**Wall-mounted car charger with its own cable, 22 kW**

**Who needs it**
- Households and small firms with a three-phase supply and a parking place outdoors.
- They want to plug in with one hand and leave. A mid-priced product that may hang on the front of a house.

**Volume**
- 20,000 a year.

**Electrical**
- 400 V three-phase, 50 Hz, 32 A for hours on end, at up to 40 °C in the shade.
- Vehicle connector: IEC 62196-2 type 2, female. Push-in force at most 100 N.
- Cuts off at 30 mA AC or 6 mA DC leakage.
- Withstands a 6 kA fault behind a 40 A breaker.
- At least 5.5 mm in air between mains and low voltage.
- Any metal that can be touched: at most 0.1 Ω to earth.

**Use**
- At least 4 m of free cable.
- The driver can see from the car that it is charging, and can ask for a stop at the connector with a light thumb press, under 10 N.
- Access is granted by radio.

**Size and mass**
- On the wall, without cable: at most 380 mm high, 240 mm wide and 100 mm out from the wall.
- At most 7 kg with cable, so that one electrician can hang it.

**Abuse and weather**
- Rain and dust: IP54.
- A 200 N pull on the cable, at either end, must not reach the conductors.
- The connector is dropped 1 m onto concrete.

**Installation**
- The supply comes up the wall from below: five cores of 6 mm², jacket about 16 mm.
- The electrician must not have to disturb the electronics.
- Once installed, it cannot be lifted off without a tool.

# The design

**What the brief loads**

Three things size the box: heat, water and the cable. I allow 25 W of loss at 32 A. For pulls, I take 200 N on the cable plus 70 N, the weight limit, so the wall fixing must carry 270 N down. That load hangs forward of the wall, so it also tries to tip the box off.

**A tube with two ends, or a tray with a lid**

A tray with a front lid needs about 1.1 m of seal round a face of this size. A tube closed by two caps needs about 0.5 m at each end, and nearly another 0.5 m round a terminal opening. The tube loses on seal length, yet I choose it: the front has no lid and no screw, and an extrusion gives me rails, screw ports and thick bands along its whole length for the price of one die.

The shell is aluminium 6063-T6 with 3 mm walls. A moulded tube would let radio through and need no earthing, but aluminium spreads the heat of the power board over the whole surface. That surface is roughly 0.5 m round by 0.3 m high, or 0.15 m². At 8 W/m²K, 25 W warms it by 25 / (8 x 0.15) = 21 K. From 40 °C that is 1 K too hot to touch, so doing without a fan depends on a power board that loses only 20 W.

The metal has its price. Radio needs an 80 x 15 mm slot, which I cover with a plastic stripe on 1 mm foam tape. The stripe grows more than the shell: over 45 K, 42 x 10⁻⁶ x 45 x 151 mm is about 0.3 mm at each end, which the tape takes in shear. Flush with the cap's lip, the lower end would have no room for that, so it stops 0.5 mm short, which leaves 0.2 mm to spare. A test in hot sun must bear this out. The light guide, bonded to the shell from inside, shows through the same stripe. There the stripe moves 42 x 10⁻⁶ x 45 x 131 mm, or 0.25 mm. A play of 0.1 mm would bind, so its hole has 0.35 mm at each end. The shell also needs an earth screw on bare metal.

Both ends slope 20° down toward the wall, so water runs off the top. Each cap is PC V0, held by six 4.2 mm tapping screws on sealing washers. Its 3 mm foam gasket lies in a groove and closes to 2.1 mm, a 30% squeeze, against solid bosses, so the screwdriver doesn't set the squeeze.

**The installer works at the back**

If the supply were wired from the front, every electrician would open the box onto the boards. Instead I mill an 86 x 120 mm window in the back, low down, with a gasketed cover on eight M4 screws. Behind it are the terminals and the supply gland's nut. The price is that the box is wired before it is hung, so the supply cable needs slack.

Screws straight through the back into the wall would need access from inside. I use a separate plate of 2.5 mm galvanised steel. Four shoulder screws in the shell enter its keyholes and drop 12 mm. A locking screw then passes through a lug on the top cap into a tab on the plate. The lug has 0.8 mm of play up and down, so the four shoulders bear the weight, and the box can't rise the 12 mm it needs to come off.

The plate would meet the shell only through anodised threads, which is no sure path to earth. So the locking screw also clamps a strap to the tab, tinned phosphor bronze of 12 x 0.5 mm, whose other end is screwed to bare metal on the shell's back. The strap has no play on the tab. Bent a little low, it would carry the 70 N weight itself, 1.75 mm from the tab's edge, at 70 x 1.75 / 0.5 = 245 MPa. The 270 N of a pull would bend it until the shoulders bear, so its earth must be measured again after the pull test.

**Mains behind, low voltage in front**

One moulded carrier, 200 x 293 mm, slides in the shell's slots. The power board sits on its rear side and the control board on its front, 11.4 mm apart face to face with the plate between them. On the power board, a sensor round all four live conductors trips the relays without waiting for the controller. A single board would need less assembly, but 168 x 183 mm of power board and 48 x 287 mm of control board take 445 cm² together, and above the space for the cables only 200 x 208 mm, or 416 cm², is free.

**Holding the cable**

The cable has five 6 mm² cores and two of 0.5 mm², and is 16 mm across. A gland alone would seal it, but would hold only by friction on a smooth jacket. So the gland seals, and above it a clamp presses two teeth 2.4 mm into the jacket. The clamp sits on two struts of the carrier, which stand on ribs of the bottom cap. Each strut takes about 112 N along its slope on 44 mm², or 2.5 MPa. A similar toothed clamp holds the cable in the connector.

**The connector**

The standard fixes the nose: its well, seven tubes and locking windows. I mould it in PA6-GF30 with the retainer that holds the contacts. Pulled by the cable, the handle bears on the retainer, and two screws pass the load to the nose, 100 N each.

The contacts are phosphor bronze sleeves with four spring fingers. Each finger opens 0.1 mm on a power pin. For a live contact that gives 3 x 110,000 x 0.53 x 0.1 / 16³, about 4.3 N. With friction of 0.3, all seven contacts slide at about 30 N. The earth sleeve stands 4 mm ahead of the live ones, and the pilots 8.5 mm behind those, so earth makes first and the pilots part first.

The handle is two PC V0 shells, parted along a line that bends 25°. An overmoulded handle would have no seam, but every 5 m cable would have to be laid in a moulding press. The seam is stepped and filled with sealant. On top, a button works a switch through a silicone dome, which also seals the opening.

**Making it at 20,000 a year**

The shell is extruded, mitred on a saw, milled, tapped and anodised with both earth points masked. The plastic pieces are injection moulded, which asks for draft, even walls and cored bosses. The bottom cap's threads form on cores that unscrew. The wall plate and the earth strap come off progressive dies, the gaskets and tape are die cut, and the contacts are turned and slit. I buy the glands, vent, O-rings, washers and screws.

**Order of assembly**

1. Thread boot and retainer on the cable, crimp the contacts, load them into the nose and screw on the retainer.
2. Fit button, seal and switch board in the upper handle, then nose, boot and clamp. Seal and screw on the lower handle.
3. Fit ring, vent, gasket and glands to the bottom cap. Pass the cable through and tighten its gland while the cap is bare.
4. Screw on carrier and boards, connect the cable and close its grip.
5. Lower the shell, with stripe and light guide fitted, over the carrier. Screw on both caps.
6. Fit earth lead, earth strap, shoulder screws and terminal cover.

**Check against the brief**

- Size: met by the box alone. 339 mm high of 380 allowed, 211 mm wide of 240, 90.5 mm out from the wall of 100.
- Free cable: met, about 4.7 m where 4 m is asked.
- Mass: to be weighed. I estimate 5.5 to 6.1 kg with cable.
- 32 A at 40 °C: missed. I estimate 73 °C on the power board. The shell would reach 40 + 21 = 61 °C, and metal that people touch may reach 60 °C, so the loss must drop to 20 W. That gives 40 + 20 / (8 x 0.15) = 57 °C; the shell's hottest spot must still be measured. Whether dearer relays alone save the 5 W has to be worked out. The connector's contacts must be measured at 32 A too.
- Leakage trip, 6 kA fault and earth resistance: to be tested. The wall plate is earthed through its strap once the locking screw is tight, so the electrician has no extra joint to make.
- 5.5 mm in air: to be tested. The boards stand well apart, but their screws point at each other's backs. Screws of 8 mm would end 5 mm from the board opposite, so I use 6.5 mm ones, which end 6.5 mm from it. That leaves 1 mm for solder: where a joint stands prouder, the layout must keep it 5.5 mm from the tip.
- Push-in force: to be tested; the estimate leaves room below 100 N.
- Thumb press: to be tested; the dome sets it.
- Light seen from the car, and radio through the slot: to be tested.
- 200 N pull: to be tested at both ends. The plastic is lightly stressed; the jacket's grip is the unknown. At the wall, tipping draws on each of the two upper screws with about 270 x 60 / 105 / 2 = 77 N; plugs that hold this still have to be chosen.
- IP54: missed by the connector, which hangs open to the rain without a holder. The box is to be tested. The terminal cover bows a little between screws, where I estimate 26% squeeze.
- 1 m drop: to be tested.
- Supply entry: met. An M25 gland for 11 to 17 mm cable takes the 16 mm jacket; it and the terminals are reached through the rear window, with no board to remove.
- Lift-off: met, as the box can rise 0.8 mm and needs 12 mm, though the locking screw has a plain slot and only deters a thief.
- Price: not costed; parts and assembly have to be priced at 20,000 a year before release.

One weak spot must go. The connector has no holster or dust cap, so it hangs open to the rain unless the owner adds a holder, and its cable lies where people trip. A wall holder for nose and coiled cable must come with the charger, within the 7 - 6.1 = 0.9 kg left. The size limit leaves it only 240 - 211 = 29 mm beside the box or 380 - 339 = 41 mm under it, too little, so the buyer must first allow it a place of its own on the wall, and then its shape has to be worked out. The model that follows has neither this holder nor a 20 W power board, and both hold up its release. I accept the other weak spots. Changing the charging cable means taking the box down and drawing the carrier out. The sealed handle isn't meant to be reopened.

design.py (build123d, millimetres) builds the pieces and their assembly, and ends with product, the parts list, where each made piece names the folder of its shop programs. Its other words: bodies: what moves as one, the first standing still; joins: how the copies of a body hold; joints: a tree, each at 0 in the pose drawn; stops: copies that meet at the end of a range; order: each copy with the way it comes from, and how far; show: about six seconds of the product at work; stands: false if it is held, hung or bolted down; mounted: what a wall, door or bench holds; bends: pressed aside as the other moves; yearly: how many are made in a year; spec: the ratings, loads, sizes and flows of such a product; tools: tool points with their payload; harnesses: wires and cables with their ends, holds and runs, cut to length. Part 1 of 2:

FILE: design.py
"""Wall-mounted 22 kW AC charging station with a tethered type 2 connector."""
import math
from functools import cache

from build123d import *


# Housing: x from its middle, y from its front face, z from the shell's lower front edge
BOX = Pos(0, 0, 36.8)
WIDTH, DEPTH, HEIGHT, WALL = 210, 72, 301.5, 3
SIDE, BACK, FRONT_R, REAR_R = 38, 122, 20, 12
MITRE = 20
FALL = math.tan(math.radians(MITRE))
SKIN, DRAFT = 2.3, 1
PORTS = [(s * x, y, 90 - s * a) for x, y, a in ((30, 10.5, 180), (90.5, 27, 90), (57, 56.5, 38)) for s in (1, -1)]  # x, y, way of the stem
PORT_D, PORT_OD, FIN, SEAT, WASHER_T = 3.4, 8, 2.5, 3.2, 1
CAP_HOLE, CAP_WELL, CAP_BOSS = 5.4, 9.2, 12  # each screw floats 0.6 to find its port
PAD, PAD_X, PAD_W = 6, 50, 12  # thick bands in the back that take threads
STRIPE_X, STRIPE_W, STRIPE_WIDE, STRIPE_STEP, STRIPE_T = -75, 23, 32, 109, 1.5
TAPE, TAPE_L, TAPE_T, FRONT_T = (STRIPE_X + STRIPE_W / 2, 150), 292, 1, 4  # the stripe's tape, and the wall there
LIGHT, LIGHT_L, LIGHT_W = (-47.5, 20), 21, 3.5
RADIO, RADIO_L, RADIO_W = (TAPE[0], 170), 80, 15
PROUD, LIP, TOP_CAP, BOTTOM_CAP, RIM = 0.5, 1, 4.7, 8, 9.5
FOAM, FOAM_SHUT, FOAM_W = 3, 2.1, 3
GROOVE, GROOVE_OUT, GROOVE_IN = FOAM_SHUT / math.cos(math.radians(MITRE)), LIP - PROUD, LIP - PROUD + FOAM_W + 0.2
OUTLET, RING_D, RING_BORE, RING_H = (-52.5, 30), 27, 23, 2.5
INLET, GLAND_RISE, GLAND_BORE = (10, 48), 13, 9  # the supply comes from below; a spanner reaches its gland through the terminal window
OUTLET_SEAT, INLET_SEAT = [(x, y, GLAND_RISE - y * FALL) for x, y in (OUTLET, INLET)]
VENT, VENT_Z = (-75, 17), -10.6
FEET, FOOT_L, REST_X, STRUT = (-24, 66), 20.5, -83, 3.4  # the carrier's feet reach out far enough for a driver
FOOT_DRAFT = FOOT_L * math.tan(math.radians(0.5))
CARRIER_Y, CARRIER_T, CARRIER_W, CARRIER_H = 17.5, 2.5, 200, 293
WINDOW, WINDOW_W, WINDOW_H, WINDOW_R = (0, 52), 86, 120, 7
EARTH, EAR, TOOTHED_T, LUG_T = (-36.5, 52), 14, 0.6, 1
COVER_SIDE, COVER_END = 58, 67  # screws all round, so that the cover doesn't bow off its gasket
COVER_SCREWS = [(s * PAD_X, WINDOW[1] + t * COVER_SIDE) for s in (1, -1) for t in (1, 0, -1)] + [(0, WINDOW[1] + t * COVER_END) for t in (1, -1)]
STUDS = [(s * PAD_X, z) for s in (1, -1) for z in (152, 240)]
LOCK, LOCK_L, LOCK_HOLE, TAB_W, TAB_L = (0, 79), 8, 6.2, 20, 16  # the top cap's lug floats on the locking screw's shoulder, so the studs bear the weight
STRAP_Z, STRAP_W, STRAP_T = 244, 12, 0.5  # earths the wall plate; its screw sits low enough for the tab to pass over
PLATE_Z, PLATE_H, PLATE_W, PLATE_WEB, PLATE_T, WALL_Y = 202, 120, 126, 68, 2.5, 90
PLATE_RISE, WALL_HOLE, WALL_HOLES = WALL_Y - DEPTH - 0.2, 5.5, [(u, v) for u in (-45, 45) for v in (-18, 18)]
CABLE_D, GRIPPED = 16, 15.4
CLAMP_X, CLAMP_T, CLAMP_SEAT, ARCH_D, ARCH_BORE = 13, 4, 2, 21, CABLE_D + 0.4  # the clamps at both ends of the cable
TOOTH, TOOTH_PITCH, BITE, CORD_GRIP_Z = 1.6, 6, 2.4, 35  # two teeth of each clamp squeeze the jacket by BITE onto a saddle

# Boards, each seen from the side of its parts
PCB = 1.6
POWER_Y, POWER_Z, POWER_W, POWER_H = 22.5, 85, 168, 183
POWER_HOLES = [(-62, 6), (17.5, 30), (-73.5, 105), (-73.5, 171), (78, 171)]
POWER_REST = (80.5, 10)  # a plain post beside the output terminal, where a screw would be too near the mains
TERMINALS, POLE = (-23, 17.5, 58), 10.16  # supply, earth, output
CONTROL_X, CONTROL_Y, CONTROL_Z, CONTROL_W, CONTROL_H = -62, 11.1, 6, 48, 287
CONTROL_HOLES = [(-19, 12), (17, 66), (-19, 125), (17, 215), (-19, 266)]
PILOT_SOCKET, RIBBON_SOCKET = (-16, 56), (5, 280)
SWITCH_PADS = {"PE": (-6.5, 17.6), "PP": (-10.5, 17.6), "BUTTON": (7, -17)}

# Connector: z along the nose from the handle's shoulder, -y is its upper side
BEND, HEAD, GRIP, BEND_R, HANDLE_WALL = 25, 77, 81.5, 120, 2.8
PLUG = BOX * Location((216, 62.5, 135.5), (-BEND, 0, 0))
TAIL = Location((0, 0, -HEAD), (BEND, 0, 0)) * Pos(0, 0, -GRIP)
# Even steps from shoulder to tail: half width, belly, crease across and up, crown, fullness of the crown
ROWS = [(34.5, 34.5, 32.5, 11.5, 28.5, 4.2), (35, 35, 33, 12, 30, 3.8), (34.5, 34, 33, 13, 32, 3.4), (31.5, 30, 30.5, 16, 33.5, 3.2),
        (27, 26, 26, 20.5, 33.5, 3), (24.5, 24.5, 21, 24, 31.5, 2.6), (24, 24.5, 16.5, 23.5, 28, 2.3), (25, 25, 14.5, 21.5, 26, 2.2),
        (24.5, 24.5, 14.5, 20, 24.5, 2.2), (22, 22, 14, 17, 22, 2.2), (18.5, 18.5, 13, 13, 18.5, 2.3)]
# IEC 62196-2 type 2 female
NOSE_D, NOSE_FLAT, NOSE_L, WELL_D, WELL_FLAT, WELL_L, TUBE_END = 63, 24.5, 37.5, 51.8, 18.9, 35.5, 29.5
LIVE_PINS = {"N": (-16, 0), "L1": (16, 0), "L2": (8, 13.9), "L3": (-8, 13.9)}
POWER_PINS = {"PE": (0, 0), **LIVE_PINS}
PILOT_PINS = {"CP": (8, -11.2), "PP": (-8, -11.2)}  # flat up, the face reads CP PP / L1 PE N / L2 L3
POWER = dict(pin=6, tube=13.8, sleeve=8, collar=10, barrel=6, wire=3.8, front=24)
EARTH_FRONT = 28  # earth makes first, and the pilots last
PILOT = dict(pin=3, tube=9.3, sleeve=4, collar=6.5, barrel=3.2, wire=1.3, front=15.5)
COLLAR_L, BARREL_END, CRIMP_L, SLIT, BORE_END, GRIP_FIT, BAND, LEAD_IN, LEAD_L = 4.5, -14, 8, 0.6, 5.5, 0.2, 2.2, 0.3, 1.1
CORD, LAND, CHANNEL_L, CHANNEL_DEEP, SHROUD = 1.5, 1.5, 2, 1, 5.5  # an O-ring in each contact's collar, and a shroud on each live crimp
SPIGOT_D, SPIGOT_L, SEAL_D, SEAL_L, RIB, RETAINER_T = 48, 9, 45, 2.7, 2.5, 3.5
NOSE_SCREWS = [(0, -19), (0, 19)]
BUTTON_Z, BUTTON_W, BUTTON_L, FACET, STROKE = -52, 23, 19, 32.3, 1.2
SWITCH = Plane((0, -23.5, BUTTON_Z), (1, 0, 0), (0, -1, 0))  # face of the button board
SWITCH_HOLES, BRIM, LEDGE, BUTTON_TOP = [(0, 16.5), (0, -16.5)], 1, 5.2, 9.4
CLAMP_Z, SADDLE_Z = -133, -138.5
BOOT_NECK = 32
BOOT = [(GRIPPED / 2, -21), (11, -21), (12, -20), (18.2, 0), (BOOT_NECK / 2, 0), (17.3, 6), (14.3, 6), (13, -3), (GRIPPED / 2, -17)]
HANDLE_SCREWS = [(s * x, z) for s in (1, -1) for x, z in ((24, -22), (14, -110))]

UP = (Align.CENTER, Align.CENTER, Align.MIN)
CUT = Mode.SUBTRACT


def front(x, y, z):
    return Plane((x, y, z), (1, 0, 0), (0, -1, 0)).location


def rear(x, y, z):
    return Plane((x, y, z), (-1, 0, 0), (0, 1, 0)).location


def under(x, y, z):
    return Location((x, y, z), (180, 0, 0))


def pegs(places, d, length, draft=DRAFT, mode=Mode.ADD):
    """Round bosses or cored holes, d across where they start; a negative draft widens them."""
    with Locations(*places):
        if draft:
            Cone(d / 2, d / 2 - length * math.tan(math.radians(draft)), length, align=UP, mode=mode)
        else:
            Cylinder(d / 2, length, align=UP, mode=mode)


def turned(*points):
    with BuildPart() as p:
        with BuildSketch(Plane.XZ):
            Polygon(*points, align=None)
        revolve(axis=Axis.Z)
    return p.part


@cache
def outline(inset=0):
    """The housing's section."""
    with BuildSketch() as s:
        half = [(WIDTH / 2, 0), (WIDTH / 2, SIDE), (BACK / 2, DEPTH)]
        Polygon(*half, *[(-x, y) for x, y in half[::-1]], align=None)
        fillet(s.vertices().filter_by_position(Axis.Y, 1, DEPTH), REAR_R)
        fillet(s.vertices().group_by(Axis.Y)[0], FRONT_R)
        if inset:
            offset(amount=-inset)
    return s.face()


def mitred(face, rise):
    """A section where it meets the plane of the mitre, lifted by rise."""
    with BuildPart() as p:
        extrude(face, HEIGHT, both=True)
        split(bisect_by=Plane(Location((0, 0, rise), (-MITRE, 0, 0))), keep=Keep.BOTTOM)
    return p.faces().sort_by(Axis.Z)[-1]


def layer(*levels, mode=Mode.ADD):
    """A slanted slab through levels of (inset from the housing's section, rise)."""
    loft([mitred(outline(inset), rise) for inset, rise in levels], ruled=True, mode=mode)


def collar(at, *levels, mode=Mode.ADD):
    """An upright round with slanted ends, through levels of (diameter, rise)."""
    loft([mitred(Pos(at) * Face(Wire.make_circle(d / 2)), rise) for d, rise in levels], ruled=True, mode=mode)


def seat(y, side):
    """Height of a level screw seat over (1) or under (-1) the mitre."""
    return -y * FALL + side * SEAT


def shell_section():
    with BuildSketch() as room:
        add(outline(WALL))
        with Locations((STRIPE_X + STRIPE_WIDE / 2, 0)):
            Rectangle(STRIPE_WIDE + 8, 2 * FRONT_T, mode=CUT)
        with Locations((PAD_X, DEPTH), (0, DEPTH), (-PAD_X, DEPTH)):
            Rectangle(PAD_W, 2 * PAD, mode=CUT)
        with Locations((EARTH[0], DEPTH)):
            Rectangle(EAR + 2, 2 * PAD, mode=CUT)
        with Locations((0, CARRIER_Y - CARRIER_T / 2)), GridLocations(WIDTH, CARRIER_T + 0.5 + FIN, 2, 2):
            Rectangle(18, FIN, mode=CUT)
        with Locations(*[Pos(x, y) * Rot(0, 0, way) for x, y, way in PORTS]):
            Circle(PORT_OD / 2, mode=CUT)
            Rectangle(14, FIN, align=(Align.MIN, Align.CENTER), mode=CUT)
            Circle(PORT_D / 2)
            Polygon((0, 0), (-4.5, 2.6), (-4.5, -2.6), align=None)
        fillet(room.vertices().filter_by(lambda v: is_corner(room.face(), v)), 0.5)
    with BuildSketch() as s:
        add(outline())
        add(room.sketch, mode=CUT)
    return s.face()


def is_corner(face, vertex):
    a, b = [e % t for e in face.edges() for t in (0, 1) if (e @ t - Vector(vertex)).length < 1e-4]
    return abs(a.dot(b)) < 0.99


def stripe_outline(play=0, past=0):
    left, narrow, wide = STRIPE_X - play, STRIPE_X + STRIPE_W + play, STRIPE_X + STRIPE_WIDE + play
    with BuildSketch() as s:
        Polygon((left, -past), (wide, -past), (wide, STRIPE_STEP), (narrow, STRIPE_STEP + wide - narrow), (narrow, HEIGHT + past), (left, HEIGHT + past), align=None)
        fillet(s.vertices().filter_by_position(Axis.Y, 1, HEIGHT - 1), 4.5)
    return s.face()


def tape_outline(play=0):
    with BuildSketch() as s, Locations(TAPE):
        RectangleRounded(STRIPE_W + 2 * play, TAPE_L + 2 * play, 4.5 + play)
    return s.face()


def window_outline():
    """The terminal window, with an ear for the earth screw"""
    with BuildSketch() as s:
        with Locations(WINDOW):
            RectangleRounded(WINDOW_W, WINDOW_H, WINDOW_R)
        with Locations((EARTH[0] - EAR / 2, EARTH[1])):
            SlotOverall(2 * EAR, EAR, mode=CUT)
        fillet(s.vertices().group_by(Axis.X)[0].sort_by(Axis.Y)[1:3], 6.4)
    return s.face()


def make_shell():
    with BuildPart() as p:
        extrude(Pos(0, 0, -DEPTH) * shell_section(), HEIGHT + 2 * DEPTH, dir=(0, 0, 1))
        split(bisect_by=Plane(Rot(-MITRE, 0, 0)))
        split(bisect_by=Plane(Location((0, 0, HEIGHT), (-MITRE, 0, 0))), keep=Keep.BOTTOM)
        with BuildSketch(Plane.XZ):
            add(stripe_outline(0.2, 5))
        extrude(amount=-STRIPE_T, mode=CUT)
        with BuildSketch(Plane.XZ):  # the tape's pocket stops short of the gaskets
            add(tape_outline(0.2))
        extrude(amount=-STRIPE_T - TAPE_T, mode=CUT)
        with BuildSketch(Plane.XZ):
            with Locations(RADIO):
                SlotOverall(RADIO_L, RADIO_W, rotation=90)
            with Locations(LIGHT):
                SlotOverall(LIGHT_L + 0.5, LIGHT_W + 0.5, rotation=90)
        extrude(amount=-PAD, mode=CUT)
        with BuildSketch(Plane.XZ.offset(-DEPTH)):
            add(window_outline())
            with Locations(*COVER_SCREWS, *STUDS, (0, STRAP_Z)):
                Circle(2)  # M4
            with Locations(EARTH):
                Circle(2.5)  # M5
        extrude(amount=PAD + 1, mode=CUT)
    return p.part


def make_stripe():
    with BuildPart() as p:
        extrude(stripe_outline(past=-0.5), STRIPE_T, dir=(0, 0, 1))  # short of the bottom cap's lip, with room to grow
        split(bisect_by=Plane.XZ.offset(STRIPE_T * FALL - HEIGHT))
        with BuildSketch(), Locations(LIGHT):
            SlotOverall(LIGHT_L + 0.7, LIGHT_W + 0.2, rotation=90)
        extrude(amount=STRIPE_T, mode=CUT)
        with BuildSketch(Plane.XY.offset(STRIPE_T)):  # shallow flute above the light
            with Locations((LIGHT[0], 69)):
                SlotOverall(73, LIGHT_W, rotation=90)
        extrude(amount=-0.3, mode=CUT)
    return p.part


def make_stripe_tape():
    """Double-sided foam that seals the radio window, and shears as the stripe grows and shrinks"""
    with BuildPart() as p:
        extrude(Pos(-TAPE[0], 0) * tape_outline(), TAPE_T)
    return p.part


def make_light_guide():
    with BuildPart() as p:
        with BuildSketch():
            SlotOverall(LIGHT_L + 0.1, LIGHT_W + 0.1, rotation=90)
        extrude(amount=FRONT_T, taper=DRAFT)
        with BuildSketch():  # flange
            SlotOverall(LIGHT_L + 7, LIGHT_W + 7, rotation=90)
        extrude(amount=-1.2)
    return p.part


def make_top_cap():
    with BuildPart() as p:
        layer((-PROUD, 0), (-PROUD + 0.1, TOP_CAP - 1.2), (0.8, TOP_CAP))
        collar((LOCK[0], DEPTH + 2), (22, 0), (21.8, TOP_CAP))  # locking lug
        pegs([(*LOCK, seat(LOCK[1], -1))], 10, 5.5, -DRAFT)
        layer((GROOVE_OUT, 0), (GROOVE_OUT + 0.05, GROOVE), mode=CUT)
        with BuildPart():  # inner wall of the gasket's groove
            layer((GROOVE_IN, 0), (GROOVE_IN - 0.05, GROOVE))
            layer((GROOVE_IN + LIP, 0), (GROOVE_IN + LIP + 0.1, GROOVE), mode=CUT)
        with BuildSketch(under(0, DEPTH - 8.5, seat(DEPTH - 8.5, 1))):  # rib that keeps the rear edge on its gasket
            SlotOverall(100, 1.6)
        extrude(amount=13, taper=DRAFT)
        for x, y, _ in PORTS:
            collar((x, y), (CAP_BOSS, 0), (CAP_BOSS + 0.2, GROOVE))
        for places, hole in ((PORTS, CAP_HOLE), ([LOCK], LOCK_HOLE)):
            seats = [(x, y, seat(y, 1)) for x, y, *_ in places]
            pegs(seats, CAP_WELL, 6, -DRAFT, CUT)
            pegs([under(*at) for at in seats], hole, 2 * SEAT, DRAFT, CUT)
    return p.part


def make_bottom_cap():
    glands, feet = [under(*OUTLET_SEAT), under(*INLET_SEAT)], [under(x, CARRIER_Y + FOOT_L, FOOT_DRAFT) for x in FEET]
    with BuildPart() as p:
        layer((-PROUD, 0), (-PROUD + 0.1, -4.5), (3, -BOTTOM_CAP))
        layer((RIM - 0.5, -BOTTOM_CAP), (RIM, -SKIN), mode=CUT)
        with BuildPart(mode=CUT):  # the gasket's groove
            layer((GROOVE_OUT, 0), (GROOVE_OUT + 0.05, -GROOVE))
            layer((GROOVE_IN, 0), (GROOVE_IN - 0.05, -GROOVE), mode=CUT)
        with BuildPart(mode=CUT):  # cored rim
            layer((GROOVE_IN + LIP, 0), (GROOVE_IN + LIP + 0.1, SKIN - BOTTOM_CAP))
            layer((RIM - 2, 0), (RIM - 2.5, SKIN - BOTTOM_CAP), mode=CUT)
            for x, y, _ in PORTS[:2]:
                collar((x, y), (CAP_BOSS + 2, 0), (CAP_BOSS + 2.2, SKIN - BOTTOM_CAP), mode=CUT)
        for x, y, _ in PORTS:
            collar((x, y), (CAP_BOSS, -SKIN), (CAP_BOSS - 0.2, -SEAT - 2))
        collar(OUTLET, (RING_D + 0.2, -SKIN), (RING_D, RING_H - BOTTOM_CAP))
        collar(OUTLET, (RING_BORE - 0.1, RING_H - BOTTOM_CAP), (RING_BORE - 0.2, -BOTTOM_CAP))
        with BuildPart():  # gland turrets, bosses, and the ribs that the carrier stands on
            pegs(glands, 30, 22, -0.5)
            pegs(feet, 6.5, 18, -0.5)
            with BuildSketch(), Locations(*[(x, CARRIER_Y + FOOT_L / 2 - 3) for x in (REST_X, *FEET)]):
                SlotOverall(FOOT_L + 2, 1.3, rotation=90)
            extrude(amount=-18, taper=-0.5)
            pegs([under(*VENT, -3)], 10.5, 10, -DRAFT)
            split(bisect_by=Plane(Location((0, 0, -1), (-MITRE, 0, 0))))
        with BuildPart():  # level seat of the vent
            pegs([(*VENT, VENT_Z)], 10.5, 6, -DRAFT)
            split(bisect_by=Plane(Location((0, 0, -1), (-MITRE, 0, 0))), keep=Keep.BOTTOM)
        pegs(glands, 25, GLAND_BORE, 0, CUT)  # M25 x 1.5 with a square floor
        pegs(glands[:1], 19.5, 30, -0.5, CUT)
        pegs(glands[1:], 21, 30, -0.5, CUT)  # for the supply, or the end of its 20 mm conduit
        pegs([(*VENT, VENT_Z)], 6, 10, 0, CUT)  # M6 x 0.75
        pegs(feet, 2.5, 12, 0.5, CUT)
        pegs([under(x, y, seat(y, -1)) for x, y, _ in PORTS], CAP_WELL, 8, -DRAFT, CUT)  # the front pair nicks the smooth rim
        pegs([(x, y, seat(y, -1)) for x, y, _ in PORTS], CAP_HOLE, 8, DRAFT, CUT)
    return p.part


def make_cap_gasket():  # self-adhesive
    with BuildPart() as p:
        with BuildSketch():
            add(Rot(MITRE, 0, 0) * mitred(outline(GROOVE_OUT + 0.1), 0))
            add(Rot(MITRE, 0, 0) * mitred(outline(GROOVE_IN - 0.1), 0), mode=CUT)
        extrude(amount=FOAM / 2, both=True)
    return p.part


def make_outlet_ring():
    with BuildPart() as p:
        collar((0, 0), (RING_D - 0.2, 0), (RING_D, RING_H))
        collar((0, 0), (RING_BORE + 0.1, 0), (RING_BORE, RING_H), mode=CUT)
    return p.part


def power_places(places=POWER_HOLES):
    return [(-u, POWER_Z + v) for u, v in places]


def control_places(places=CONTROL_HOLES):
    return [(CONTROL_X + u, CONTROL_Z + v) for u, v in places]


def make_carrier():
    low, high, cable = CARRIER_Y - POWER_Y, CARRIER_Y - CONTROL_Y, CARRIER_Y - OUTLET[1]
    pilot, ribbon = control_places([PILOT_SOCKET, RIBBON_SOCKET])
    posts, grip_bosses = power_places([*POWER_HOLES, POWER_REST]), [(OUTLET[0] + s * CLAMP_X, CORD_GRIP_Z, cable - CLAMP_SEAT) for s in (1, -1)]
    with BuildPart() as p:
        with BuildSketch() as s:
            Rectangle(CARRIER_W, CARRIER_H, align=(Align.CENTER, Align.MIN))
            for at, size in (((OUTLET[0], 0), (26, 54)), (pilot, (20, 22)), (ribbon, (36, 18))):
                with Locations(at):
                    Rectangle(*size, mode=CUT)
            fillet(s.vertices(), 3)
        extrude(amount=CARRIER_T)
        with BuildSketch(Plane.XY.offset(CARRIER_T)), Locations((PORTS[0][0], CARRIER_H / 2)), GridLocations(2 * PORTS[0][0], 44, 2, 7):
            SlotOverall(48, 1.5)
        extrude(amount=6, taper=DRAFT)
        with BuildSketch(under(0, POWER_Z + 1.5, 0)):  # bears the terminals' edge of the power board
            SlotOverall(POWER_W, 1.5)
        extrude(amount=-low, taper=DRAFT)
        with BuildPart():  # the cord grip's saddle, on two struts that take a pull down to the cap
            with BuildSketch():
                for more, mode in ((STRUT / 2, Mode.ADD), (-STRUT / 2, CUT)):
                    Polygon((REST_X - more, 0), (FEET[0] + more, 0), *[(OUTLET[0] + s * (CLAMP_X + more), CORD_GRIP_Z + more) for s in (1, -1)], align=None, mode=mode)
            extrude(amount=cable - CLAMP_SEAT, taper=0.5)
            pegs([rear(OUTLET[0], CORD_GRIP_Z - 10, cable)], CABLE_D, 20, 0, CUT)
        pegs(grip_bosses, 7, CLAMP_SEAT - cable, -DRAFT)
        pegs(grip_bosses, 2.5, CLAMP_SEAT - cable, 0.5, CUT)
        for x in FEET:
            with BuildSketch(under(x, CARRIER_T / 2, 0)):
                Rectangle(12, CARRIER_T)
            extrude(amount=FOOT_L + 4, taper=0.5)
            with BuildSketch(Plane.XZ), Locations((x, -FOOT_L - 4)):
                SlotCenterToCenter(8, 3.2, rotation=90)
            extrude(amount=-CARRIER_T, mode=CUT)
        pegs([(*at, low) for at in posts], 6, -low, -DRAFT)
        pegs([under(*at, high) for at in control_places()], 6, high - CARRIER_T, -DRAFT)
        pegs([(*at, low) for at in posts + control_places()], 2.4, high - low, 0, CUT)
    return p.part


def board(width, height, holes, hole=3.2, align=(Align.CENTER, Align.MIN)):
    with BuildPart() as p:
        with BuildSketch():
            Rectangle(width, height, align=align)
            with Locations(*holes):
                Circle(hole / 2, mode=CUT)
        extrude(amount=PCB)
    return p.part


def make_power_board():
    return board(POWER_W, POWER_H, POWER_HOLES)


def make_control_board():
    return board(CONTROL_W, CONTROL_H, CONTROL_HOLES)


def make_button_board():
    return board(30, 40, SWITCH_HOLES, 2.4, Align.CENTER)


def around_window(more, rise=0):
    with BuildSketch(Pos(*WINDOW, rise)) as s:
        RectangleRounded(WINDOW_W + 2 * more, WINDOW_H + 2 * more, WINDOW_R + more / 2)
    return s.sketch


def make_terminal_cover():
    high = 7.5
    with BuildPart() as p:
        extrude(around_window(15.2), FOAM_SHUT + SKIN, taper=DRAFT)
        extrude(around_window(SKIN, FOAM_SHUT), high + SKIN - FOAM_SHUT, taper=DRAFT)
        extrude(around_window(13.7), FOAM_SHUT, taper=DRAFT, mode=CUT)
        extrude(around_window(0, FOAM_SHUT), high - FOAM_SHUT, taper=DRAFT, mode=CUT)
        pegs(COVER_SCREWS, 6.6, FOAM_SHUT, -DRAFT)
        pegs(COVER_SCREWS, 4.4, high, 0, CUT)
    return p.part


def make_cover_gasket():
    with BuildPart() as p:
        extrude(around_window(13.5), FOAM)
        extrude(around_window(0), FOAM, mode=CUT)
        pegs(COVER_SCREWS, 6.8, FOAM, 0, CUT)
    return p.part


def keyhole():
    """For a DIN 923 M4 shoulder screw that rests at the origin and comes in from +x."""
    with BuildSketch() as s:
        with Locations((6.25, 0)):
            SlotCenterToCenter(12, 6)
        with Locations((12, 0)):
            Circle(5)
    return s.face()


def tab_corner():
    """Where the middle of the locking tab leaves the wall."""
    return HEIGHT - LOCK[1] * FALL - LOCK_L / 2 - STRAP_T - PLATE_Z - PLATE_T / 2


def make_earth_strap():
    """From bare metal on the shell's back to the locking tab, where the locking screw clamps it"""
    high = HEIGHT - LOCK[1] * FALL - LOCK_L / 2 - STRAP_T / 2 - STRAP_Z
    with BuildPart() as p:
        with BuildSketch(Plane.YZ):
            with BuildLine():
                FilletPolyline((STRAP_T / 2, -6), (STRAP_T / 2, high), (12, high), radius=1)
            trace(line_width=STRAP_T)
        extrude(amount=STRAP_W / 2, both=True)
        pegs([rear(0, 0, 0)], 4.5, 1, 0, CUT)
        pegs([(0, LOCK[1] - DEPTH, high - 1)], 4.6, 2, 0, CUT)
    return p.part


def make_wall_plate():
    with BuildPart() as p:
        with BuildSketch(Plane.YZ):
            with BuildLine():
                half = [(PLATE_WEB / 2, PLATE_T / 2), (PLATE_WEB / 2, PLATE_RISE - PLATE_T / 2), (PLATE_W / 2, PLATE_RISE - PLATE_T / 2)]
                FilletPolyline(*[(-y, z) for y, z in half[::-1]], *half, radius=1.5 * PLATE_T)
            trace(line_width=PLATE_T)
        extrude(amount=PLATE_H / 2, both=True)
        with BuildSketch(Plane.XZ):
            with BuildLine():
                FilletPolyline((PLATE_H / 2, PLATE_T / 2), (tab_corner(), PLATE_T / 2), (tab_corner(), TAB_L), radius=1.5 * PLATE_T)
            trace(line_width=PLATE_T)
        extrude(amount=TAB_W / 2, both=True)
        pegs([Location((PLATE_H / 2, 0, WALL_Y - LOCK[1]), (0, 90, 0))], 4, 20, 0, CUT)  # M4
        with BuildSketch():
            with Locations(*[(z - PLATE_Z, x) for x, z in STUDS]):
                add(keyhole())
            with Locations(*WALL_HOLES):
                Circle(WALL_HOLE / 2)
        extrude(amount=PLATE_RISE, mode=CUT)
    return p.part


def flatted(d, flat, r, rise=0):
    """The type 2 outline: a circle with a flat on its upper side."""
    with BuildSketch(Plane.XY.offset(rise)) as s:
        Circle(d / 2)
        with Locations((0, -flat)):
            Rectangle(d, d, align=(Align.CENTER, Align.MAX), mode=CUT)
        fillet(s.vertices().group_by(Axis.Y)[0], r)
    return s.sketch


def lock_windows():
    """Windows for the car's locking pin: in the flat, and on each side."""
    windows = []
    for way, inside in (((0, -1, 0), WELL_FLAT - 1), ((1, 0, 0), WELL_D / 2 - 1), ((-1, 0, 0), WELL_D / 2 - 1)):
        with BuildPart() as p:
            with BuildSketch(Plane((0, 0, NOSE_L - 10.5), (0, 0, 1), way).offset(inside)):
                RectangleRounded(11.5, 6, 1)
            extrude(amount=50, taper=-DRAFT)
        windows.append(p.part)
    return windows


def well():
    with BuildPart() as p:
        extrude(-flatted(WELL_D + 0.3, WELL_FLAT + 0.2, 4, NOSE_L).face(), WELL_L, taper=0.5)
    return p.part


def make_nose():
    floor = NOSE_L - WELL_L
    with BuildPart() as p:
        extrude(flatted(NOSE_D, NOSE_FLAT, 10), NOSE_L, taper=0.5)
        fillet(p.edges().group_by(Axis.Z)[-1], 1.5)
        add(well(), mode=CUT)
        add(lock_windows(), mode=CUT)
        add(turned((20.3, 0), (SPIGOT_D / 2, 0), (SPIGOT_D / 2 - 0.1, SEAL_L - SPIGOT_L), (SEAL_D / 2, SEAL_L - SPIGOT_L), (SEAL_D / 2, -SPIGOT_L), (20.5, -SPIGOT_L)))
        with GridLocations(SPIGOT_D + 2, 0, 2, 1), Locations(under(0, 0, 0)):  # keys against turning
            Box(5, 3, RIB, align=UP)
        pegs([(*at, -SPIGOT_L) for at in NOSE_SCREWS], 6.6, SPIGOT_L, -0.5)
        for pins, c in ((POWER_PINS.values(), POWER), (PILOT_PINS.values(), PILOT)):
            pegs([(*at, floor) for at in pins], c["tube"], TUBE_END - floor, 0.5)
            chamfer(p.edges(Select.LAST).group_by(Axis.Z)[-1], 0.8)
            pegs([under(*at, 0) for at in pins], c["collar"] + 2.9, SPIGOT_L, 0.5)
            pegs([under(*at, 0) for at in pins], c["collar"] + 0.3, SPIGOT_L, -0.5, CUT)
            pegs([(*at, -SPIGOT_L) for at in pins], c["collar"] + 1.1, 1.5, 20, CUT)  # lead-in for the O-ring
            pegs(pins, c["sleeve"] + 0.9, TUBE_END - 1.2, 0.5, CUT)
            pegs(pins, c["pin"] + 0.8, TUBE_END, 0, CUT)
        pegs([(*at, -SPIGOT_L) for at in NOSE_SCREWS], 2.4, SPIGOT_L, 0, CUT)
    return p.part


def make_retainer():
    with BuildPart() as p:
        extrude(flatted(56, SPIGOT_D / 2, 10), -RETAINER_T)
        pegs([under(*at, -RETAINER_T) for at in LIVE_PINS.values()], POWER["barrel"] + 3.6, SHROUD, 0.5)
        for pins, c in ((POWER_PINS.values(), POWER), (PILOT_PINS.values(), PILOT)):
            pegs(pins, c["collar"] + 0.1, SPIGOT_L - COLLAR_L, 0.5)
            pegs([(*at, -RETAINER_T - SHROUD) for at in pins], c["barrel"] + 0.7, SPIGOT_L + RETAINER_T + SHROUD, 0.5, CUT)
        pegs([under(*at, 0) for at in NOSE_SCREWS], 3.2, RETAINER_T, 0, CUT)
    return p.part


def contact(pin, sleeve, collar, barrel, wire, front, **_):
    """Four fingers that spring on the pin with a band at their mouth, a grooved collar and a crimp barrel"""
    band, bore = (pin - GRIP_FIT) / 2, (pin + GRIP_FIT) / 2
    with BuildPart() as p:
        add(turned((0, BORE_END), (band, BORE_END), (band, BORE_END + 0.5), (bore, BORE_END + 0.5), (bore, front - BAND - 1), (band, front - BAND),
                   (band, front - LEAD_L), (band + LEAD_IN, front), (sleeve / 2, front), (sleeve / 2, 0), (collar / 2, 0), (collar / 2, -COLLAR_L),
                   (barrel / 2, -COLLAR_L), (barrel / 2, BARREL_END), (wire / 2, BARREL_END), (wire / 2, BARREL_END + CRIMP_L), (0, BARREL_END + CRIMP_L)))
        with BuildSketch(Plane.XY.offset(-LAND)):
            Circle(collar)
            Circle(collar / 2 - CHANNEL_DEEP, mode=CUT)
        extrude(amount=-CHANNEL_L, mode=CUT)
        with Locations((0, 0, BORE_END + 1)), PolarLocations(0, 2, angular_range=180):
            Box(collar, SLIT, front, align=UP, mode=CUT)
    return p.part


def make_earth_contact():
    return contact(**{**POWER, "front": EARTH_FRONT})


def make_power_contact():
    return contact(**POWER)


def make_pilot_contact():
    return contact(**PILOT)


def spine(past=0):
    with BuildLine() as line:
        FilletPolyline((0, 0, past), (0, 0, -HEAD), (TAIL * Pos(0, 0, -past)).position, radius=BEND_R)
    return line.wire()


def spine_y(z):
    return max(0, (-HEAD - z) * math.tan(math.radians(BEND)))


@cache
def handle_body(inset=0):
    """The handle's outer form, or with inset the room in it, which runs out at both ends."""
    rows = [[3 * a - 3 * b + c for a, b, c in zip(*ROWS[:3])], *ROWS, [a - 3 * b + 3 * c for a, b, c in zip(*ROWS[-3:])]]
    between = [[(9 * (b + c) - a - d) / 16 for a, b, c, d in zip(*rows[k:k + 4])] for k in range(len(ROWS) - 1)]
    rows = [row for pair in zip(ROWS, between) for row in pair] + ROWS[-1:]
    path, steps = spine(), len(rows) - 1
    with BuildPart() as p:
        for k, (half, belly, across, up, crown, full) in enumerate(rows):
            shrink = 1 - inset / math.hypot(across, up)
            half, belly, across, up, crown = half - inset, belly - inset, min(across * shrink, half - inset - 0.9), up * shrink, crown - inset
            along = path % (k / steps)
            lean = along.Y / along.Z * (rows[min(k + 1, steps)][0] - rows[k - 1][0]) * steps / path.length / 2  # keeps the widest line on the seam
            flank = [(math.sqrt(half**2 - (half**2 - across**2) * t**2) - lean * up * t * (1 - t**2), -up * t) for t in (1, 2 / 3, 1 / 3)]
            flank += [(half * c + lean * belly * s * c**2, belly * s) for c, s in [(math.cos(t * math.pi / 10), math.sin(t * math.pi / 10)) for t in range(5)]]
            top = [(across * t / 5, -up - (crown - up) * (1 - abs(t / 5) ** full)) for t in range(-5, 6)]
            past = 0.1 * inset * ((k == 0) - (k == steps))
            with BuildSketch(Plane(path @ (k / steps), (1, 0, 0), -along).offset(past)):
                with BuildLine():
                    for points in (top, [*flank, (0, belly), *[(-x, y) for x, y in flank[::-1]]]):
                        add(Edge.make_spline(points, parameters=list(range(len(points)))))
                make_face()
        loft()
    return p.part


@cache
def upper_side(lift=0):
    """All that lies over the handle's seam."""
    line = spine(60)
    with BuildPart() as p:
        with BuildLine() as rim:
            add(line)
            Polyline(line @ 1, (0, -100, (line @ 1).Z), (0, -100, (line @ 0).Z), line @ 0)
        extrude(Pos(0, -lift, 0) * Face(rim.wire()), 100, both=True)
    return p.part


def nose_ribs(side):
    """The shoulder wall and the rib that closes on the O-ring, in the shell on that side"""
    with BuildPart() as p:
        with BuildSketch(Plane.YZ):
            Polygon((0, 1), (0, -RIB + 0.3), (side * 40, -RIB - 0.1), (side * 40, 1), align=None)
        extrude(amount=40, both=True)
        with BuildSketch(Plane.YZ), Locations((0, SEAL_L / 2 - SPIGOT_L)):
            Polygon((0, 1), (0, -1), (side * 40, -1.4), (side * 40, 1.4), align=None)
        extrude(amount=40, both=True)
        Cylinder(SPIGOT_D / 2 + 0.1, 30, mode=CUT)
        Box(SPIGOT_D + 7.4, 3.2, 2 * RIB + 1, mode=CUT)
    return p.part


def handle_ends():
    """Draft on the shoulder, and a round seat for the boot."""
    with BuildPart() as p:
        with BuildSketch(Plane.YZ):
            Polygon((0, -0.1), (50, -0.7), (50, 1), (-50, 1), (-50, -0.7), align=None)
        extrude(amount=50, both=True)
        pegs([TAIL * Pos(0, 0, -1)], BOOT_NECK, 3, 0)
    return p.part


def button_outline(more=0, rise=0):
    with BuildSketch(Plane.XY.offset(rise)) as s:
        Trapezoid(BUTTON_W, BUTTON_L, 86, rotation=180)
        fillet(s.vertices(), 4)
        if more:
            offset(amount=more)
    return s.sketch


def make_upper_handle():  # the handle is two shells
    clamp_bosses = [front(s * CLAMP_X, spine_y(CLAMP_Z) + CLAMP_SEAT, CLAMP_Z) for s in (1, -1)]
    bosses = [front(x, spine_y(z), z) for x, z in HANDLE_SCREWS] + clamp_bosses
    with BuildPart() as room:
        add(handle_body(HANDLE_WALL))
        add(nose_ribs(-1), mode=CUT)
        with BuildPart(mode=CUT):  # the cable's saddle
            for z in (SADDLE_Z - TOOTH_PITCH / 2, SADDLE_Z + TOOTH_PITCH / 2):
                with BuildSketch(front(0, spine_y(z) - 1, z)):
                    Rectangle(50, TOOTH)
                extrude(amount=35, taper=-0.5)
            pegs([TAIL], CABLE_D, GRIP, 0, CUT)
        pegs(bosses, 6, 40, -0.5, CUT)
        pegs([SWITCH.location * Pos(at) for at in SWITCH_HOLES], 4.8, 12, -DRAFT, CUT)
        extrude(SWITCH * button_outline(3.2, 0.8 * BRIM), 12, taper=-DRAFT, mode=CUT)
    with BuildPart() as rebate:
        add(handle_body(HANDLE_WALL / 2 - 0.05))
        add(upper_side(2), mode=CUT)
        split(bisect_by=Plane.XY.offset(-SPIGOT_L - 1), keep=Keep.BOTTOM)
    with BuildPart() as p:
        add(handle_body())
        add(upper_side(), mode=Mode.INTERSECT)
        add(room.part, mode=CUT)
        add(handle_ends(), mode=CUT)
        add(rebate.part, mode=CUT)
        pegs(bosses, 6, 8, -0.5)
        with BuildSketch(front(0, -FACET, BUTTON_Z - 8.5)):  # thumb recess
            RectangleRounded(BUTTON_W + 2, 40, 4)
        extrude(amount=5, taper=-10, mode=CUT)
        extrude(SWITCH * button_outline(0.25), 12, mode=CUT)
        extrude(-(SWITCH * button_outline(1.5, LEDGE)).face(), LEDGE, taper=-DRAFT, mode=CUT)
        pegs(bosses, 2.5, 17, 0.5, CUT)
        pegs([SWITCH.location * Pos(at) for at in SWITCH_HOLES], 1.8, 5.8, 0, CUT)
    return p.part


def make_lower_handle():
    with BuildPart() as room:
        add(handle_body(HANDLE_WALL))
        add(nose_ribs(1), mode=CUT)
        pegs([rear(x, spine_y(z), z) for x, z in HANDLE_SCREWS], 9, 40, -0.5, CUT)
    with BuildPart() as tongue:
        add(handle_body(HANDLE_WALL / 2 + 0.1))
        add(upper_side(1.7), mode=CUT)
        add(upper_side(-1), mode=Mode.INTERSECT)
        split(bisect_by=Plane.XY.offset(-SPIGOT_L - 1.3), keep=Keep.BOTTOM)
        split(bisect_by=Plane.XY.offset(TAIL.position.Z + 1.5))
        with Locations(*[rear(x, spine_y(z), z) for x, z in HANDLE_SCREWS]):
            Cylinder(5, 12, mode=CUT)
    with BuildPart() as p:
        add(handle_body())
        add(upper_side(), mode=CUT)
        add(tongue.part)
        pegs([rear(x, spine_y(z), z) for x, z in HANDLE_SCREWS], 9.6, 4, 0)
        add(room.part, mode=CUT)
        add(handle_ends(), mode=CUT)
        pegs([rear(x, spine_y(z) + 3, z) for x, z in HANDLE_SCREWS], 6, 40, -0.5, CUT)
        pegs([rear(x, spine_y(z), z) for x, z in HANDLE_SCREWS], 3.2, 3, 0, CUT)
    return p.part


def clamp_axis(lean):
    return Location((0, 0, -CLAMP_SEAT), (90 - lean, 0, 0)) * Pos(0, 0, -15)


def toothed_clamp(lean):
    """A ribbed arch with two teeth, over a cable that leans so far from square to its screws"""
    axis = clamp_axis(lean)
    with BuildPart() as p:
        pegs([axis], ARCH_D, 30, 0)
        Box(40, 12, CLAMP_T, align=UP)
        with BuildSketch():
            SlotOverall(2 * CLAMP_X + 8, TOOTH_PITCH + TOOTH + 2)
        extrude(amount=14, taper=DRAFT, mode=Mode.INTERSECT)
        with BuildSketch():
            SlotOverall(2 * CLAMP_X, 3)
        extrude(amount=15, taper=DRAFT)
        with BuildPart(mode=CUT):
            pegs([axis], ARCH_BORE, 30, 0)
            with BuildSketch(), GridLocations(0, TOOTH_PITCH, 1, 2):
                Rectangle(ARCH_D, TOOTH)
            extrude(amount=14, taper=-DRAFT, mode=CUT)
        pegs([axis * Pos(0, -BITE)], CABLE_D, 30, 0, CUT)
        pegs([(CLAMP_X, 0), (-CLAMP_X, 0)], 3.2, 14, 0, CUT)
        pegs([(CLAMP_X, 0, CLAMP_T), (-CLAMP_X, 0, CLAMP_T)], 6, 14, -DRAFT, CUT)
    return p.part


def make_cable_clamp():
    return toothed_clamp(BEND)


def make_cord_grip():
    return toothed_clamp(0)


def make_boot():
    return turned(*BOOT)


def make_button():
    with BuildPart() as p:
        extrude(button_outline(0, LEDGE), BUTTON_TOP - LEDGE, taper=DRAFT)
        fillet(p.edges().group_by(Axis.Z)[-1], 0.6)
        extrude(-button_outline(1.2, LEDGE).face(), 1.2, taper=DRAFT)  # flange
        extrude(-button_outline(0, LEDGE).face(), LEDGE - BRIM - STROKE, taper=DRAFT)
        extrude(button_outline(-1.5), BUTTON_TOP - 1.8, taper=DRAFT, mode=CUT)
    return p.part


def make_button_seal():
    """A brim that seals, and a dome that presses the switch and returns the button"""
    top = BUTTON_TOP - 1.6
    with BuildPart() as p:
        extrude(button_outline(3.2), BRIM)
        extrude(button_outline(1.4) - button_outline(0.5), BRIM + 1.5)
        pegs([(0, 0)], 12, BRIM, 0, CUT)
        add(turned((0, top), (3.5, top), (3.5, 6.4), (6.8, 4.1), (6.8, 0), (6, 0), (6, 3.7), (3.2, 5.65), (2.9, 5.35), (0, 5.35)))
    return p.part


# Bought parts

def make_screw(d, length, head, high):
    with BuildPart() as p:
        add(turned((0, -length), (0.35 * d, -length), (d / 2, 0.3 * d - length), (d / 2, 0), (head / 2, 0), (head / 2, high), (0, high)))
        fillet(p.edges().filter_by(GeomType.CIRCLE).sort_by(Axis.Z)[-1], high / 2)
        with Locations((0, 0, high)), PolarLocations(0, 2, angular_range=180):
            Box(head / 2, d / 5, high, mode=CUT)
    return p.part


def make_shoulder_screw(length):  # DIN 923 M4
    with BuildPart() as p:
        add(turned((0, -6), (2, -6), (2, 0), (2.75, 0), (2.75, length), (4.25, length), (4.25, length + 2.4), (0, length + 2.4)))
        with Locations((0, 0, length + 2.4)):
            Box(9, 1.2, 2.4, mode=CUT)
    return p.part


def make_gland():  # EN 62444 M25 x 1.5
    with BuildPart() as p:
        add(turned((0, -8), (12.5, -8), (12.5, 18), (14, 18), (13, 23), (10.5, 25), (0, 25)))
        for z, high in ((0, 5), (8, 10)):
            with BuildSketch(Plane.XY.offset(z)):
                RegularPolygon(14.5, 6, major_radius=False)
            extrude(amount=high)
        Hole(GRIPPED / 2)
        pegs([(0, 0, -8)], 19, 22, 0, CUT)
    return p.part


def make_vent():
    return turned((1.5, -7), (3, -7), (3, 0), (5, 0), (5, 2.5), (4.2, 3.3), (0, 3.3), (0, 1), (1.5, 1))


def make_washer():  # DIN 6798 A 5.3
    return turned((2.65, 0), (5, 0), (5, TOOTHED_T), (2.65, TOOTHED_T))


def make_sealing_washer():  # DIN 7603 A 4 x 8
    return turned((2.15, 0), (3.95, 0), (3.95, WASHER_T), (2.15, WASHER_T))


def make_o_ring(bore, cord):
    with BuildPart() as p:
        Torus((bore + cord) / 2, cord / 2)
    return p.part

if __name__ == "__main__":
    cap_screw, screw, cover_screw = make_screw(4.2, 16, 8, 3.5), make_screw(2.9, 9.5, 5.5, 2.4), make_screw(4, 12, 8, 3.1)
    board_screw, small_screw, wall_screw = make_screw(2.9, 6.5, 5.5, 2.4), make_screw(2.2, 6.5, 4.2, 1.8), make_screw(4.8, 38, 9.1, 4)
    gasket, gland, stud, washer = make_cap_gasket(), make_gland(), make_shoulder_screw(3), make_sealing_washer()
    power_contact, pilot_contact, clamp_screw = make_power_contact(), make_pilot_contact(), make_screw(2.9, 13, 5.5, 2.4)
    squeezed = GROOVE - FOAM / 2 / math.cos(math.radians(MITRE))
    cap_seats = [BOX * under(x, y, seat(y, -1)) for x, y, _ in PORTS] + [BOX * Pos(x, y, HEIGHT + seat(y, 1)) for x, y, _ in PORTS]
    cover_seats = [BOX * rear(x, DEPTH + FOAM_SHUT + SKIN, z) for x, z in COVER_SCREWS]
    plate = BOX * front(0, WALL_Y, PLATE_Z) * Rot(0, 0, 90)
    clamp, cord_grip = PLUG * rear(0, spine_y(CLAMP_Z) + CLAMP_SEAT, CLAMP_Z), BOX * rear(OUTLET[0], OUTLET[1] + CLAMP_SEAT, CORD_GRIP_Z)
    power_seal, pilot_seal = [make_o_ring(c["collar"] - 2 * CHANNEL_DEEP, CORD) for c in (POWER, PILOT)]
    switch = PLUG * SWITCH.location
    assembly = Compound(children=[
        BOX * make_shell(),  # Shell-1
        BOX * front(0, STRIPE_T, 0) * make_stripe(),  # Stripe-1
        BOX * front(TAPE[0], STRIPE_T + TAPE_T, 0) * make_stripe_tape(),  # Stripe tape-1
        BOX * front(LIGHT[0], FRONT_T, LIGHT[1]) * make_light_guide(),  # Light guide-1
        BOX * Pos(0, 0, HEIGHT) * make_top_cap(),  # Top cap-1
        BOX * make_bottom_cap(),  # Bottom cap-1
        *[BOX * Location((0, 0, z), (-MITRE, 0, 0)) * gasket for z in (-squeezed, HEIGHT + squeezed)],  # Cap gasket
        *[place * washer for place in cap_seats + cover_seats],  # Sealing washer
        *[place * Pos(0, 0, WASHER_T) * cap_screw for place in cap_seats],  # Cap screw
        BOX * Pos(*OUTLET, -OUTLET[1] * FALL - BOTTOM_CAP) * make_outlet_ring(),  # Outlet ring-1
        BOX * under(*VENT, VENT_Z) * make_vent(),  # Vent-1
        *[BOX * Pos(at) * gland for at in (OUTLET_SEAT, INLET_SEAT)],  # Gland
        BOX * front(0, CARRIER_Y, 0) * make_carrier(),  # Carrier-1
        *[BOX * Pos(x, CARRIER_Y + FOOT_L, CARRIER_T - FOOT_DRAFT) * screw for x in FEET],  # Screw
        BOX * rear(0, POWER_Y, POWER_Z) * make_power_board(),  # Power board-1
        BOX * front(CONTROL_X, CONTROL_Y, CONTROL_Z) * make_control_board(),  # Control board-1
        *[BOX * rear(x, POWER_Y + PCB, z) * board_screw for x, z in power_places()],  # Board screw
        *[BOX * front(x, CONTROL_Y - PCB, z) * board_screw for x, z in control_places()],  # Board screw
        BOX * rear(EARTH[0], DEPTH, EARTH[1]) * make_washer(),  # Toothed washer-1
        BOX * rear(EARTH[0], DEPTH + TOOTHED_T + LUG_T, EARTH[1]) * make_screw(5, 8, 9.5, 3.7),  # Earth screw-1
        BOX * rear(0, DEPTH, 0) * make_terminal_cover(),  # Terminal cover-1
        BOX * rear(0, DEPTH + FOAM_SHUT - FOAM, 0) * make_cover_gasket(),  # Cover gasket-1
        *[place * Pos(0, 0, WASHER_T) * cover_screw for place in cover_seats],  # Cover screw
        *[BOX * rear(x, DEPTH, z) * stud for x, z in STUDS],  # Shoulder screw
        BOX * Pos(0, DEPTH, STRAP_Z) * make_earth_strap(),  # Earth strap-1
        BOX * rear(0, DEPTH + STRAP_T, STRAP_Z) * make_screw(4, 6, 8, 3.1),  # Strap screw-1
        plate * make_wall_plate(),  # Wall plate-1
        *[plate * Pos(*at, PLATE_T) * wall_screw for at in WALL_HOLES],  # Wall screw
        BOX * Pos(*LOCK, PLATE_Z + tab_corner() + PLATE_T / 2 + STRAP_T) * make_shoulder_screw(LOCK_L),  # Locking screw-1
        PLUG * make_nose(),  # Nose-1
        PLUG * make_earth_contact(),  # Earth contact-1
        *[PLUG * Pos(at) * power_contact for at in LIVE_PINS.values()],  # Power contact
        *[PLUG * Pos(at) * pilot_contact for at in PILOT_PINS.values()],  # Pilot contact
        *[PLUG * Pos(*at, -LAND - CHANNEL_L / 2) * power_seal for at in POWER_PINS.values()],  # Contact seal
        *[PLUG * Pos(*at, -LAND - CHANNEL_L / 2) * pilot_seal for at in PILOT_PINS.values()],  # Pilot seal
        PLUG * Pos(0, 0, SEAL_L / 2 - SPIGOT_L) * make_o_ring(SEAL_D, 2),  # Nose seal-1
        PLUG * Pos(0, 0, -SPIGOT_L) * make_retainer(),  # Retainer-1
        *[PLUG * under(*at, -SPIGOT_L - RETAINER_T) * screw for at in NOSE_SCREWS],  # Screw
        PLUG * make_upper_handle(),  # Upper handle-1
        PLUG * make_lower_handle(),  # Lower handle-1
        clamp * make_cable_clamp(),  # Cable clamp-1
        cord_grip * make_cord_grip(),  # Cord grip-1
        *[place * Pos(s * CLAMP_X, 0, CLAMP_T) * clamp_screw for place in (clamp, cord_grip) for s in (1, -1)],  # Clamp screw
        *[PLUG * rear(x, spine_y(z) + 3, z) * screw for x, z in HANDLE_SCREWS],  # Screw
        PLUG * TAIL * make_boot(),  # Boot-1
        switch * make_button(),  # Button-1
        switch * make_button_seal(),  # Button seal-1
        switch * Pos(0, 0, -PCB) * make_button_board(),  # Button board-1
        *[switch * under(*at, -PCB) * small_screw for at in SWITCH_HOLES],  # Small screw
    ])


def at(place, *point):
    return [round(v, 2) for v in (place * Pos(*point)).position]


def way(place, *vector):
    return [round(v, 4) for v in (place * Pos(*vector)).position - place.position]


def copies(name, first, last):
    return [f"{name}-{k}" for k in range(first, last + 1)]


def put(names, side, travel=30):
    return {"put": [names] if isinstance(names, str) else names, "from": side, "travel": travel}


BLACK, GREY, GREEN = "#242424 plastic", "#4c4c4e plastic", "#8cf01e plastic"
MADE = {
    "Shell": ("aluminium 6063-T6", "#c2c0bb anodised aluminium"), "Stripe": ("PC V0", "#404040 plastic"), "Light guide": ("PC", "clear"),
    "Top cap": ("PC V0", BLACK), "Bottom cap": ("PC V0", BLACK), "Cap gasket": ("foam", "black foam"), "Outlet ring": ("PC V0", GREEN),
    "Stripe tape": ("foam", "black foam"), "Cord grip": ("PA6-GF30 V0", BLACK),
    "Carrier": ("PC V0", BLACK), "Power board": ("FR4", "green board"), "Control board": ("FR4", "green board"),
    "Terminal cover": ("PC V0", BLACK), "Cover gasket": ("foam", "black foam"), "Wall plate": ("galvanised steel DX51D", "zinc steel"),
    "Earth strap": ("phosphor bronze", "silver"),
    "Nose": ("PA6-GF30 V0", BLACK), "Retainer": ("PA6-GF30 V0", BLACK), **{f"{kind} contact": ("phosphor bronze", "silver") for kind in ("Earth", "Power", "Pilot")},
    "Upper handle": ("PC V0", GREY), "Lower handle": ("PC V0", GREY), "Cable clamp": ("PA6-GF30 V0", BLACK), "Boot": ("TPU", GREEN),
    "Button": ("PC V0", "#3c3c3e plastic"), "Button seal": ("silicone", "grey rubber"), "Button board": ("FR4", "green board")}
M4_STUB = {"male": True, "d": 4, "pitch": 0.7, "from": [0, 0, 0], "to": [0, 0, -6]}
M25 = {"d": 25, "pitch": 1.5, "from": [0, 0, 0]}
CAP_THREADS = [*[{"male": False, **M25, "from": [x, y, z], "to": [x, y, z - GLAND_BORE]} for x, y, z in (OUTLET_SEAT, INLET_SEAT)],
               {"male": False, "d": 6, "pitch": 0.75, "from": [*VENT, VENT_Z], "to": [*VENT, -3]}]
SEALED = dict(zip(["Earth contact-1", *copies("Power contact", 1, 4), *copies("Pilot contact", 1, 2)], copies("Contact seal", 1, 5) + copies("Pilot seal", 1, 2)))
ABOVE, BELOW, BEFORE, BEHIND = [0, 0, 1], [0, 0, -1], [0, -1, 0], [0, 1, 0]
BELLY, WIRE_SIDE = way(PLUG, 0, 1, 0), way(PLUG, 0, 0, -1)

TURNS = [(144, 174, 133, 130), (132, 192, 136, 136), (154, 178, 143, 154), (144, 162, 150, 143), (130, 146, 156, 141)]
COIL_X, COIL_Y, COIL_Z, COIL_PITCH = 80, 68, -283, 18
JACKET_IN_BOX, JACKET_IN_PLUG = at(BOX, *OUTLET, CORD_GRIP_Z + 9), at(PLUG * TAIL, 0, 0, 44)
COLOURS = {"L1": "brown", "L2": "black", "L3": "grey", "N": "blue", "PE": "green-yellow"}
AMPS = {"L1": 32, "L2": 32, "L3": 32, "N": 0, "PE": 0}  # a three-phase car; a single-phase car returns its 32 A through N
OUT = {pole: pole if pole == "PE" else pole + "_OUT" for pole in COLOURS}


def coil():
    points = []
    for step in range(24 * len(TURNS) - 11):
        turn, k = divmod(step, 24)
        left, down, right, up = TURNS[turn]
        c, s, y = math.cos(k * math.pi / 12), math.sin(k * math.pi / 12), COIL_Y - COIL_PITCH * step / 24
        side = right if c < 0 else left if k < 12 else TURNS[turn + 1][0]
        points.append((COIL_X - side * c + (y - OUTLET[1]) / 3, y, COIL_Z - (down if s > 0 else up) * s))
    return [at(BOX, *point) for point in [(-53, 33, -80), (-55, 50, -180), *points, (218, 2, -180), (214, 26, -90)]]


def crimp(copy, pin):
    return {"on": copy, "by": "weld", "at": at(PLUG, *pin, BARREL_END), "out": WIRE_SIDE}


def terminal(ref):
    return {"board": "Power board-1", "ref": ref, "out": BELOW, "amps": 57, "mm2": 10}
